Hand-over after the visit to the laboratory supplies distributor

They want an amber wide-mouth bottle with a screw cap, 125 mL, for light-sensitive powders and liquids. Their present glass ones break in the freezer and in field kits. They expect to take 500,000 a year.

What they need:
- 125 mL held below the neck. Users freeze that much water in it with the cap on.
- A 28 mm wide scoop must pass the mouth.
- No more than 10% of light from 290 to 450 nm may get through, as the pharmacopoeia asks.
- Some go by air, so the closed bottle must hold 0.95 bar inside for 15 minutes, inverted, without a leak.
- It lives in freezers at -80 °C and behind van windscreens at up to 80 °C.
- It meets water, 70% ethanol and dilute bleach. They have found scraps of old closures in their samples, so nothing may shed into the contents.
- Their racks have cells 57 mm square with 110 mm of headroom.
- Empty, with its cap, it may weigh 35 g at most, because kits are carried.
- It must not tip on a 10° slope, empty or full.
- Their capping heads are set to 2.5 N·m. After that, gloved hands open and close it.
- Some users shrink a band or tie a tag round the neck, and it must not slip off upwards or hinder the cap.

Our side: we are a general plastics packaging firm, with injection, thermoforming, sheet and profile extrusion, blow moulding, printing and assembly. We have toolmakers close by, and regular suppliers of resins, colour, glass, metal closures, liners and cartons.

**Design reasoning**

**What the freezer, the aircraft and the capping head ask**

- Freezing: water grows about 9%, so 125 mL becomes 136 mL. The brimful volume must exceed that.
- Air freight: 0.95 bar is 0.095 MPa, and it pushes on everything inside the seal.
- Capping: 2.5 N·m has to become clamping force without the cap jumping its thread.
- Light: pigment must run through both pieces, since the thinnest wall sets the result.

**Decisions**

1. **A round body, 51 mm across.** A square body uses a rack cell better. One that fills the 57 mm cell has flat panels of about 54 by 43 mm. With a 1.5 mm wall, plate bending gives 0.39 × 0.095 × (43/1.5)² = up to 30 MPa at their edges, and HDPE yields at about 25 MPa. A round wall carries 0.095 × 24/1.5 = 1.5 MPa. A 45 mm round body would stand about 120 mm tall, over the headroom, and a 57 mm one would jam in the cell. At 51 mm the closed bottle is 99.4 mm tall, with 3 mm free on each side.

2. **A 38 mm class neck, not a straight-sided jar.** A jar mouth of 48 mm would take any scoop. But 0.95 bar on it lifts the cap with 172 N, and 2.5 N·m on so wide a thread clamps with only about 230 N. With the seal at 34 mm the lift is 86 N and the clamp about 325 N. The neck is 34.8 mm outside and its bore 31.8 mm, which passes the scoop.

3. **HDPE for the bottle, PP for the cap, both coloured through.** HDPE stays tough in the freezer and bears the three liquids. PP is stiffer, which suits a cap that must hold a clamp. But PP turns brittle near 0 °C, far above the freezer's -80 °C, so the cap's material stays open.

4. **A 1.5 mm wall.** This gives 31 g with the cap. At 2 mm the pair would weigh about 39 g, over the limit.

5. **Extrusion blow moulding for the bottle.** Injection blowing would give a calibrated bore, but needs a preform mould and core rods as well. I accept a less exact bore and make the seal tolerate it (decision 7).

6. **A base arched one way.** A flat base would put the pinch seam on the bench and bulge under pressure. A round hollow 2 mm deep would lock the two mould halves unless a separate base plug moved first. So the push-up is an arch along the mould's pull, 2 mm high and about 30 mm wide. Beside it, less than 0.2 mm of round hollow is left to spring off the mould. The bottle stands on two arcs of ring, which reach about 12.5 mm each way along the arch. With the centre of mass near 54 mm empty and 41 mm full, it tips at 13° and 17°.

7. **Two seals moulded into the cap, no liner.** A foam or paper liner forgives a rough rim, but it is the kind of piece that sheds.
   - A tapered ring enters the mouth. Its tip is 30.7 mm across, so it has 0.55 mm of room all round, more than the 0.2 mm by which the cap can sit off centre. At the rim it measures 32.1 mm, a squeeze of 0.3 mm on the diameter. With a 12° taper the wedging starts 0.7 mm before shut, which is a sixth of a turn.
   - A raised land, 34 mm in mean diameter and 0.6 mm wide, then meets the flat rim. It is the stop, and it seals whatever size the bore is blown to.

8. **A coarse buttress thread.** It has one start, right hand, at 4.23 mm a turn, so a blown wall can fill it. The load flank lies at 10°, so little of the pull spreads the skirt.
   - Clamp, with friction of 0.2: 2,500/(18.2 × 0.237 + 17 × 0.2) = 325 N at most, as the ring's own friction takes a little.
   - The neck carries two turns, and 1.7 engage. The threads overlap by 0.8 mm, of which 0.55 mm is flat flank: 325/107 mm² = 3 MPa.
   - On the land: 325/64 mm² = 5 MPa.
   - The helix angle is 2°, against a friction angle of 11°, so the cap stays where it is left.

9. **A cap top that carries the clamp.** The thread pulls at the skirt and the rim pushes further in, so the top bends at its corner. The top is 2.3 mm thick in the middle, and a 1.2 mm chamfer fills the inside corner. I estimate 9 MPa there, still to be tested.

10. **Ribs for gloves.** At 2.5 N·m the fingers must pass 2,500/21 = 120 N round the skirt. Sixty-two V grooves, about 0.6 mm deep after rounding, give a grip and leave at least 1.5 mm of skirt.

11. **A flange for band or tag.** It is 42 mm across on the 34.8 mm neck, and thickens from 1.1 mm at the edge to about 2.1 mm at the root so that a thumb can push on it. The shut skirt clears it by 1.9 mm, so the flange never takes the sealing load.

**Making the two pieces**

- Bottle: extrusion blown in two chilled halves, then trimmed at the rim. The heel has a 5.5 mm radius and the shoulder 6 mm, so the wall is not starved there. A parison 18 mm across lies flat 28 mm wide, which keeps the pinch seam inside the arch. The rim must be cut flat and free of flash, with a knife and not by milling, so that no chips fall in.
- Cap: injection moulded, gated in the middle of the top, with 1° of draft on the ribs and band. The flat thread flank faces the ceiling and would catch a core that is pulled straight out, so the core must unscrew. The cap's thread therefore runs on into the ceiling.
- Bought in: HDPE, PP and amber masterbatch. There are no bought parts.

**From mould to closed bottle**

1. Let both mouldings cool. Inspect the rim, threads and ring for flash and short fill.
2. Stand the bottle up and hold its body.
3. Bring the cap down, open side first, and screw it on until the land meets the rim and the head slips at 2.5 N·m.
4. Leak-test samples.

**Check against the brief**

- 125 mL below the neck: met, about 131 mL (128 in the cylinder, less 2.6 for base and heel, plus 5.5 in the shoulder).
- Freezing with the cap on: to be tested. There is room, 147 mL brimful against 136 mL of ice, but the trapped air shrinks from 22 to about 11 mL and so reaches nearly 1 bar above the outside.
- 28 mm scoop: met, 31.8 mm.
- Rack cell: met, 51 mm across and 99.4 mm tall.
- 35 g: met, 31 g.
- 10° slope: met with no pressure inside, 13° at worst; open for a bottle frozen full, whose base bulges.
- Band or tag: met for a tag, whose cord lies under the flange and clear of the cap. The hold of a shrink band is to be tested.
- Nothing shed: to be tested. There is no liner or insert, but the seal ring rubs on the trimmed edge of the mouth at each closing.
- Light: to be tested, at the thinnest spot of the blown wall, not at the nominal 1.5 mm.
- 0.95 bar: to be tested. The clamp exceeds the lift more than threefold when fresh, but plastics relax.
- 2.5 N·m without jumping: to be tested. The flank pressure is low.
- Gloved opening: to be tested. A fresh cap may need about 2 N·m, less once the clamp has relaxed.
- -80 to 80 °C: to be tested, above all a dropped frozen bottle, because of the PP cap. If it cracks, the cap needs a tougher material. At 80 °C, 70% ethanol is about to boil and, with the warmed air, puts more than 1 bar inside; whether seal and wall hold that must be worked out before release.
- Water, ethanol and bleach: both plastics are suitable; soak tests to confirm.
- 500,000 a year: not shown yet; cavities and cycle times have to be worked out.

Still open: above roughly 0.4 bar the base bulges too far to stand firm, and at 0.95 bar the bottle may rock about 1° (estimates). Freezing it full brings that pressure, so the base must get a thicker wall or a deeper arch.

Weak spots I accept:
- Blowing leaves shallow dips in the bore behind thread and flange, which need a brush.
- The level cannot be seen.
- The HDPE body cannot be autoclaved.

design.py (build123d, millimetres) builds the pieces and their assembly, and ends with product, the parts list, where each made piece names the folder of its shop programs. Its other words: bodies: what moves as one, the first standing still; joints: a tree, each at 0 in the pose drawn; holds_by: the pair that keeps a setting, or hand, or load; stops: copies that meet at the end of a range; order: each copy with the way it comes from, and how far; show: about six seconds of the product at work; comes_out: pulls right out; yearly: how many are made in a year; spec: the ratings, loads, sizes and flows of such a product; lead: screwed in along its way.

FILE: design.py
"""Amber wide-mouth reagent bottle, 125 mL: a blown HDPE bottle and a linerless PP screw cap."""
import math

from build123d import *


THREAD_D, PITCH, TURNS, THREAD_Z = 37.2, 4.23, 2, 84
DEPTH, CREST, CREST_R, LOAD_FLANK, BACK_FLANK = 1.2, 1, 0.2, 10, 45  # the thread's section
RUN_OUT, ROOTED = 20, 0.2  # degrees over which each end fades, and the section's hold in the wall

# Bottle
BODY_D, HEEL_R = 51, 5.5
SHOULDER_Z, SHOULDER_ANGLE, SHOULDER_R, NECK_R = 73.5, 28, 6, 1
FLANGE_D, FLANGE_Z, FLANGE_T, FLANGE_R = 42, 80.3, 1.1, 0.4
FLANGE_ROOT = 2.2  # thick enough for a thumb's push
RIM_Z, WALL = 96.5, 1.5
STAND_D, STAND_R, DISH = 38, 20, 0.4  # standing ring, and the hollow inside it
# The push-up keeps pinch seam and bulge off the bench. The blow mould has no base plug to draw a round one,
# so it is an arch along the mould's pull, and the bottle stands on the two arcs of ring beside it
PUSH_UP, ARCH_R, ARCH_BLEND = 2, 58, 4

# Cap
CAP_H, CROWN, DRAFT = 16, 0.3, 1
BAND_D, BAND_H = 43, 2.5
RIB_D, TOP_D, STEP_H, BEVEL_H = 42.3, 40, 0.4, 1  # the top stands a step above the ribs' bevelled ends
RIBS, GROOVE_DEPTH, GROOVE_ANGLE, GROOVE_R = 62, 0.7, 105, 0.3
BEAD_D, BEAD_R, GATE_D = 5.6, 0.4, 1.3  # gate mark and the ring round it
TOP_WALL, GUSSET = 2.3, 1.2  # the top and its chamfered corner carry the thread's pull to the rim
BORE_D, LEAD_IN = 37.6, 0.5  # bore over the neck, and its chamfer
CAP_START, CAP_TURNS = 110, 3.5  # the thread starts at this angle and runs on into the ceiling, so the core unscrews
CAP_DEPTH, CAP_CREST, CAP_CREST_R = 1, 0.7, 0.1
PLUG_H, PLUG_WALL, PLUG_TAPER, PLUG_R = 3.5, 1.5, 12, 0.25  # tapered seal ring
SQUEEZE = 0.3  # of the seal ring in the mouth, on the diameter
LAND_D, LAND_W, LAND_H = 34, 0.6, 0.2  # raised land that seals on the rim, whatever size the mouth is blown to


def rise(run, angle):
    return run * math.tan(math.radians(angle))


NECK_D = THREAD_D - 2 * DEPTH
MOUTH_D = NECK_D - 2 * WALL
CEILING = CAP_H - TOP_WALL
SEAT = CEILING - LAND_H
CAP_Z = RIM_Z - SEAT  # shut: the land is on the rim; the 0.1 that both give under full torque is left out


def corner(sketch, point):
    return sketch.vertices().sort_by_distance(point)[0]


def screwed(angle):
    return Location((0, 0, PITCH * angle / 360), angle)


def thread(root_d, depth, crest, crest_r, turns, way, z):
    """A ridge whose load flank leaves the wall at z. Way 1: out of the neck, load flank below; -1: into the cap, load flank above."""
    load, back = rise(depth, LOAD_FLANK), rise(depth + ROOTED, BACK_FLANK)
    buttress = [(-ROOTED, -rise(ROOTED, LOAD_FLANK)), (depth, load), (depth, load + crest), (-ROOTED, load + crest + back)]
    section = [(root_d / 2 + way * out, z + way * up) for out, up in buttress]
    with BuildSketch(Plane.XZ) as tooth:
        Polygon(*section, align=None)
        fillet([corner(tooth, point) for point in section[1:3]], crest_r)
    faded = Pos(-way * (depth + ROOTED / 4), 0, 0) * tooth.sketch
    with BuildPart() as ridge:
        half_turn = sweep(tooth.sketch, Edge.make_helix(PITCH, PITCH / 2, root_d / 2), is_frenet=True, mode=Mode.PRIVATE)
        add([screwed(180 * k) * half_turn for k in range(round(2 * turns))])
        loft([screwed(-RUN_OUT) * faded, tooth.sketch])
        loft([screwed(360 * turns) * tooth.sketch, screwed(360 * turns + RUN_OUT) * faded])
    return ridge.part


def bottle_form(top=RIM_Z):
    """The solid outside of the bottle without flange and thread, with the neck carried up to top."""
    stand, heel, shoulder = (STAND_D / 2, 0), (BODY_D / 2, 0), (BODY_D / 2, SHOULDER_Z)
    neck = (NECK_D / 2, SHOULDER_Z + rise((BODY_D - NECK_D) / 2, SHOULDER_ANGLE))
    with BuildPart() as form:
        with BuildSketch(Plane.XZ) as section:
            with BuildLine():
                TangentArc((0, DISH), stand, tangent=(1, 0))
                Polyline(stand, heel, shoulder, neck, (NECK_D / 2, top), (0, top), (0, DISH))
            make_face()
            fillet(corner(section, stand), STAND_R)
            fillet(corner(section, heel), HEEL_R)
            fillet(corner(section, shoulder), SHOULDER_R)
            fillet(corner(section, neck), NECK_R)
        revolve(axis=Axis.Z)
        with BuildSketch(Plane.YZ):
            with Locations((0, PUSH_UP - ARCH_R)):
                Circle(ARCH_R)
        extrude(amount=BODY_D, both=True, mode=Mode.SUBTRACT)
        arch = form.faces().sort_by_distance((0, 0, PUSH_UP))[0]
        fillet(arch.edges(), ARCH_BLEND)
    return form.part


def neck_finish():
    """What stands on the neck: the thread, and the flange that anchors a shrink band or a tag."""
    root, edge = NECK_D / 2 - ROOTED, FLANGE_D / 2
    with BuildPart() as flange:
        with BuildSketch(Plane.XZ) as section:
            Polygon((root, FLANGE_Z - FLANGE_ROOT / 2), (edge, FLANGE_Z - FLANGE_T / 2),
                    (edge, FLANGE_Z + FLANGE_T / 2), (root, FLANGE_Z + FLANGE_ROOT / 2), align=None)
            fillet(section.vertices().group_by(Axis.X)[-1], FLANGE_R)
        revolve(axis=Axis.Z)
    return [flange.part, thread(NECK_D, DEPTH, CREST, CREST_R, TURNS, 1, THREAD_Z)]


def make_bottle():
    finish = neck_finish()
    with BuildPart() as bottle:
        add(bottle_form())
        offset(amount=-WALL, openings=bottle.faces().sort_by(Axis.Z)[-1])
        add(finish)  # the shallow dip that blowing leaves in the bore behind thread and flange is left out
    return bottle.part


def cap_form():
    """The solid outside of the cap: smooth band, ribbed skirt, crowned top, gate mark and its ring."""
    edge_z = CAP_H - CROWN
    crest = RIB_D / 2 - rise(edge_z - BEVEL_H - BAND_H, DRAFT)
    root = (RIB_D / 2 - GROOVE_DEPTH, 0)
    flank = rise(BAND_D / 2 - root[0], GROOVE_ANGLE / 2)
    with BuildPart() as groove:
        with BuildSketch(Plane.XY.offset(BAND_H)) as vee:
            Polygon(root, (BAND_D / 2, -flank), (BAND_D / 2, flank), align=None)
            fillet(corner(vee, root), GROOVE_R)
        extrude(amount=CAP_H, dir=(-rise(1, DRAFT), 0, 1))
    with BuildPart() as form:
        with BuildSketch(Plane.XZ):
            with BuildLine():
                TangentArc((0, CAP_H), (TOP_D / 2, edge_z), tangent=(1, 0))
                Polyline((TOP_D / 2, edge_z), (TOP_D / 2 + rise(STEP_H, DRAFT), edge_z - STEP_H), (crest, edge_z - BEVEL_H),
                         (RIB_D / 2, BAND_H), (BAND_D / 2 - rise(BAND_H, DRAFT), BAND_H), (BAND_D / 2, 0), (0, 0), (0, CAP_H))
            make_face()
        revolve(axis=Axis.Z)
        with PolarLocations(0, RIBS):
            add(groove.part, mode=Mode.SUBTRACT)
        with Locations((0, 0, CAP_H)):
            Torus(BEAD_D / 2, BEAD_R)
            Cylinder(GATE_D / 2, 2 * BEAD_R)
    return form.part


def cap_room():
    """The room inside the cap: threaded bore, ceiling, the land for the rim, and the seal ring that wedges into the mouth."""
    top, tip = (BORE_D / 2, CEILING), CEILING - PLUG_H
    outer = (MOUTH_D + SQUEEZE) / 2 + rise(LAND_H, PLUG_TAPER)
    inner = outer - PLUG_WALL
    ring = [(outer, CEILING), (outer - rise(PLUG_H, PLUG_TAPER), tip), (inner + rise(PLUG_H, DRAFT), tip), (inner, CEILING)]
    land_out, land_in = (LAND_D + LAND_W) / 2, (LAND_D - LAND_W) / 2
    land = [(land_out + LAND_H, CEILING), (land_out, SEAT), (land_in, SEAT), (land_in - LAND_H, CEILING)]
    bearing = THREAD_Z - CAP_Z + rise((BORE_D - NECK_D) / 2, LOAD_FLANK)  # shut, the two load flanks touch
    ridge = screwed(CAP_START) * thread(BORE_D, CAP_DEPTH, CAP_CREST, CAP_CREST_R, CAP_TURNS, -1, bearing)
    with BuildPart() as room:
        with BuildSketch(Plane.XZ) as section:
            Polygon((0, 0), (BORE_D / 2 + LEAD_IN, 0), (BORE_D / 2, LEAD_IN), top, *land, *ring, (0, CEILING), align=None)
            chamfer(corner(section, top), GUSSET)
            fillet([corner(section, point) for point in ring], PLUG_R)
        revolve(axis=Axis.Z)
        add(ridge, mode=Mode.SUBTRACT)
    return room.part


def make_cap():
    with BuildPart() as cap:
        add(cap_form())
        add(cap_room(), mode=Mode.SUBTRACT)
    return cap.part


if __name__ == "__main__":
    assembly = Compound(children=[
        Location((0, 0, 0)) * make_bottle(),  # Bottle-1
        Location((0, 0, CAP_Z)) * make_cap(),  # Cap-1
    ])

# The cap's turn from shut, in degrees: the ring leaves the mouth's edge, the threads part, the skirt is over the rim
UNSEALED = round(360 * SQUEEZE / 2 / rise(1, PLUG_TAPER) / PITCH)
FREE = 360 * TURNS - CAP_START + 2 * RUN_OUT
OFF = 360 * math.ceil(CEILING / PITCH)
AMBER = "#3a1c17 plastic"
PAIR = ["Cap-1", "Bottle-1"]
ON_RIBS = {"joint": "cap", "grip": "Cap-1", "at": [RIB_D / 2, 0, CAP_Z + CAP_H / 2], "hold": "Bottle-1", "by": [PAIR]}
ON_WALL = {"mate": "bottle", "grip": "Bottle-1", "at": [BODY_D / 2, 0, SHOULDER_Z / 2], "by": ["weight"]}

product = {
    "name": "Amber wide-mouth HDPE bottle, 125 mL",
    "yearly": 500000,
    "pieces": {
        "Bottle": {"folder": "bottle", "material": "HDPE", "finish": AMBER},
        "Cap": {"folder": "cap", "material": "PP", "finish": AMBER},
    },
    "bodies": {"bottle": ["Bottle-1"], "cap": ["Cap-1"]},
    "joints": [{"name": "cap", "type": "screw", "on": "bottle", "moves": "cap", "at": [0, 0, CAP_Z], "axis": [0, 0, 1],
                "pitch": PITCH, "range": [0, OFF], "comes_out": True, "holds_by": PAIR}],
    "stops": [{"joint": "cap", "at": 0, "between": PAIR}],
    "order": [{"put": ["Bottle-1"]},
              {"put": ["Cap-1"], "from": [0, 0, 1], "travel": CAP_H, "lead": PITCH, "at": [0, 0, CAP_Z]}],
    "show": [{"move": {"cap": UNSEALED}, "seconds": 0.7}, {"move": {"cap": OFF}, "seconds": 2.3},
             {"move": {"cap": UNSEALED}, "seconds": 2.3}, {"move": {"cap": 0}, "seconds": 0.7}],
    "spec": {
        "size": [BODY_D, BODY_D, CAP_Z + CAP_H + BEAD_R], "grams": 31, "range_c": [-80, 80],
        "bar": 0.95,
        "mates": [],
        "wetted": PAIR, "meets": ["water", "ethanol", "bleach"],
        "loads": [{"in": "Bottle-1", "bar": 0.95}, {"joint": "cap", "newton_metres": 2.9}],
        "flows": [{"of": "water", "bar": 0.95, "in": [0, 0, SHOULDER_Z], "out": [BODY_D / 2, 0, CAP_Z],
                   "open": {"cap": OFF}, "shut": {"cap": 0}}],
        "acts": [
            {"act": "lift", **ON_WALL, "from": 0, "to": 100,
             "curve": [[0, 0], [1, 0.3], [100, 0.3]], "source": "worked: 31 g empty; 1.5 N with 125 mL of water"},
            {"act": "screw cap open", **ON_RIBS, "from": 0, "to": FREE,
             "curve": [[0, 0], [2, 1100], [10, 300], [UNSEALED, 20], [FREE, 20]], "source": "half of the closing torque; ring and free run worked, with friction 0.2 and 5 N of push"},
            {"act": "take the cap off the neck", **ON_RIBS, "from": FREE, "to": OFF,
             "curve": [[FREE, 0.3], [OFF, 0.3]], "source": "worked: the threads have parted, and only the cap's 7 g is left"},
            {"act": "set the cap on the neck", **ON_RIBS, "from": OFF, "to": FREE,
             "curve": [[OFF, 0.2], [FREE, 0.2]], "source": "worked: the skirt slips over the neck until the threads meet"},
            {"act": "screw cap close", **ON_RIBS, "from": FREE, "to": 0,
             "curve": [[FREE, 20], [UNSEALED, 20], [10, 600], [0, 2200]], "source": "38 mm caps close at 1.9 to 2.9 N m; ring and free run worked as for opening"},
        ],
    },
}
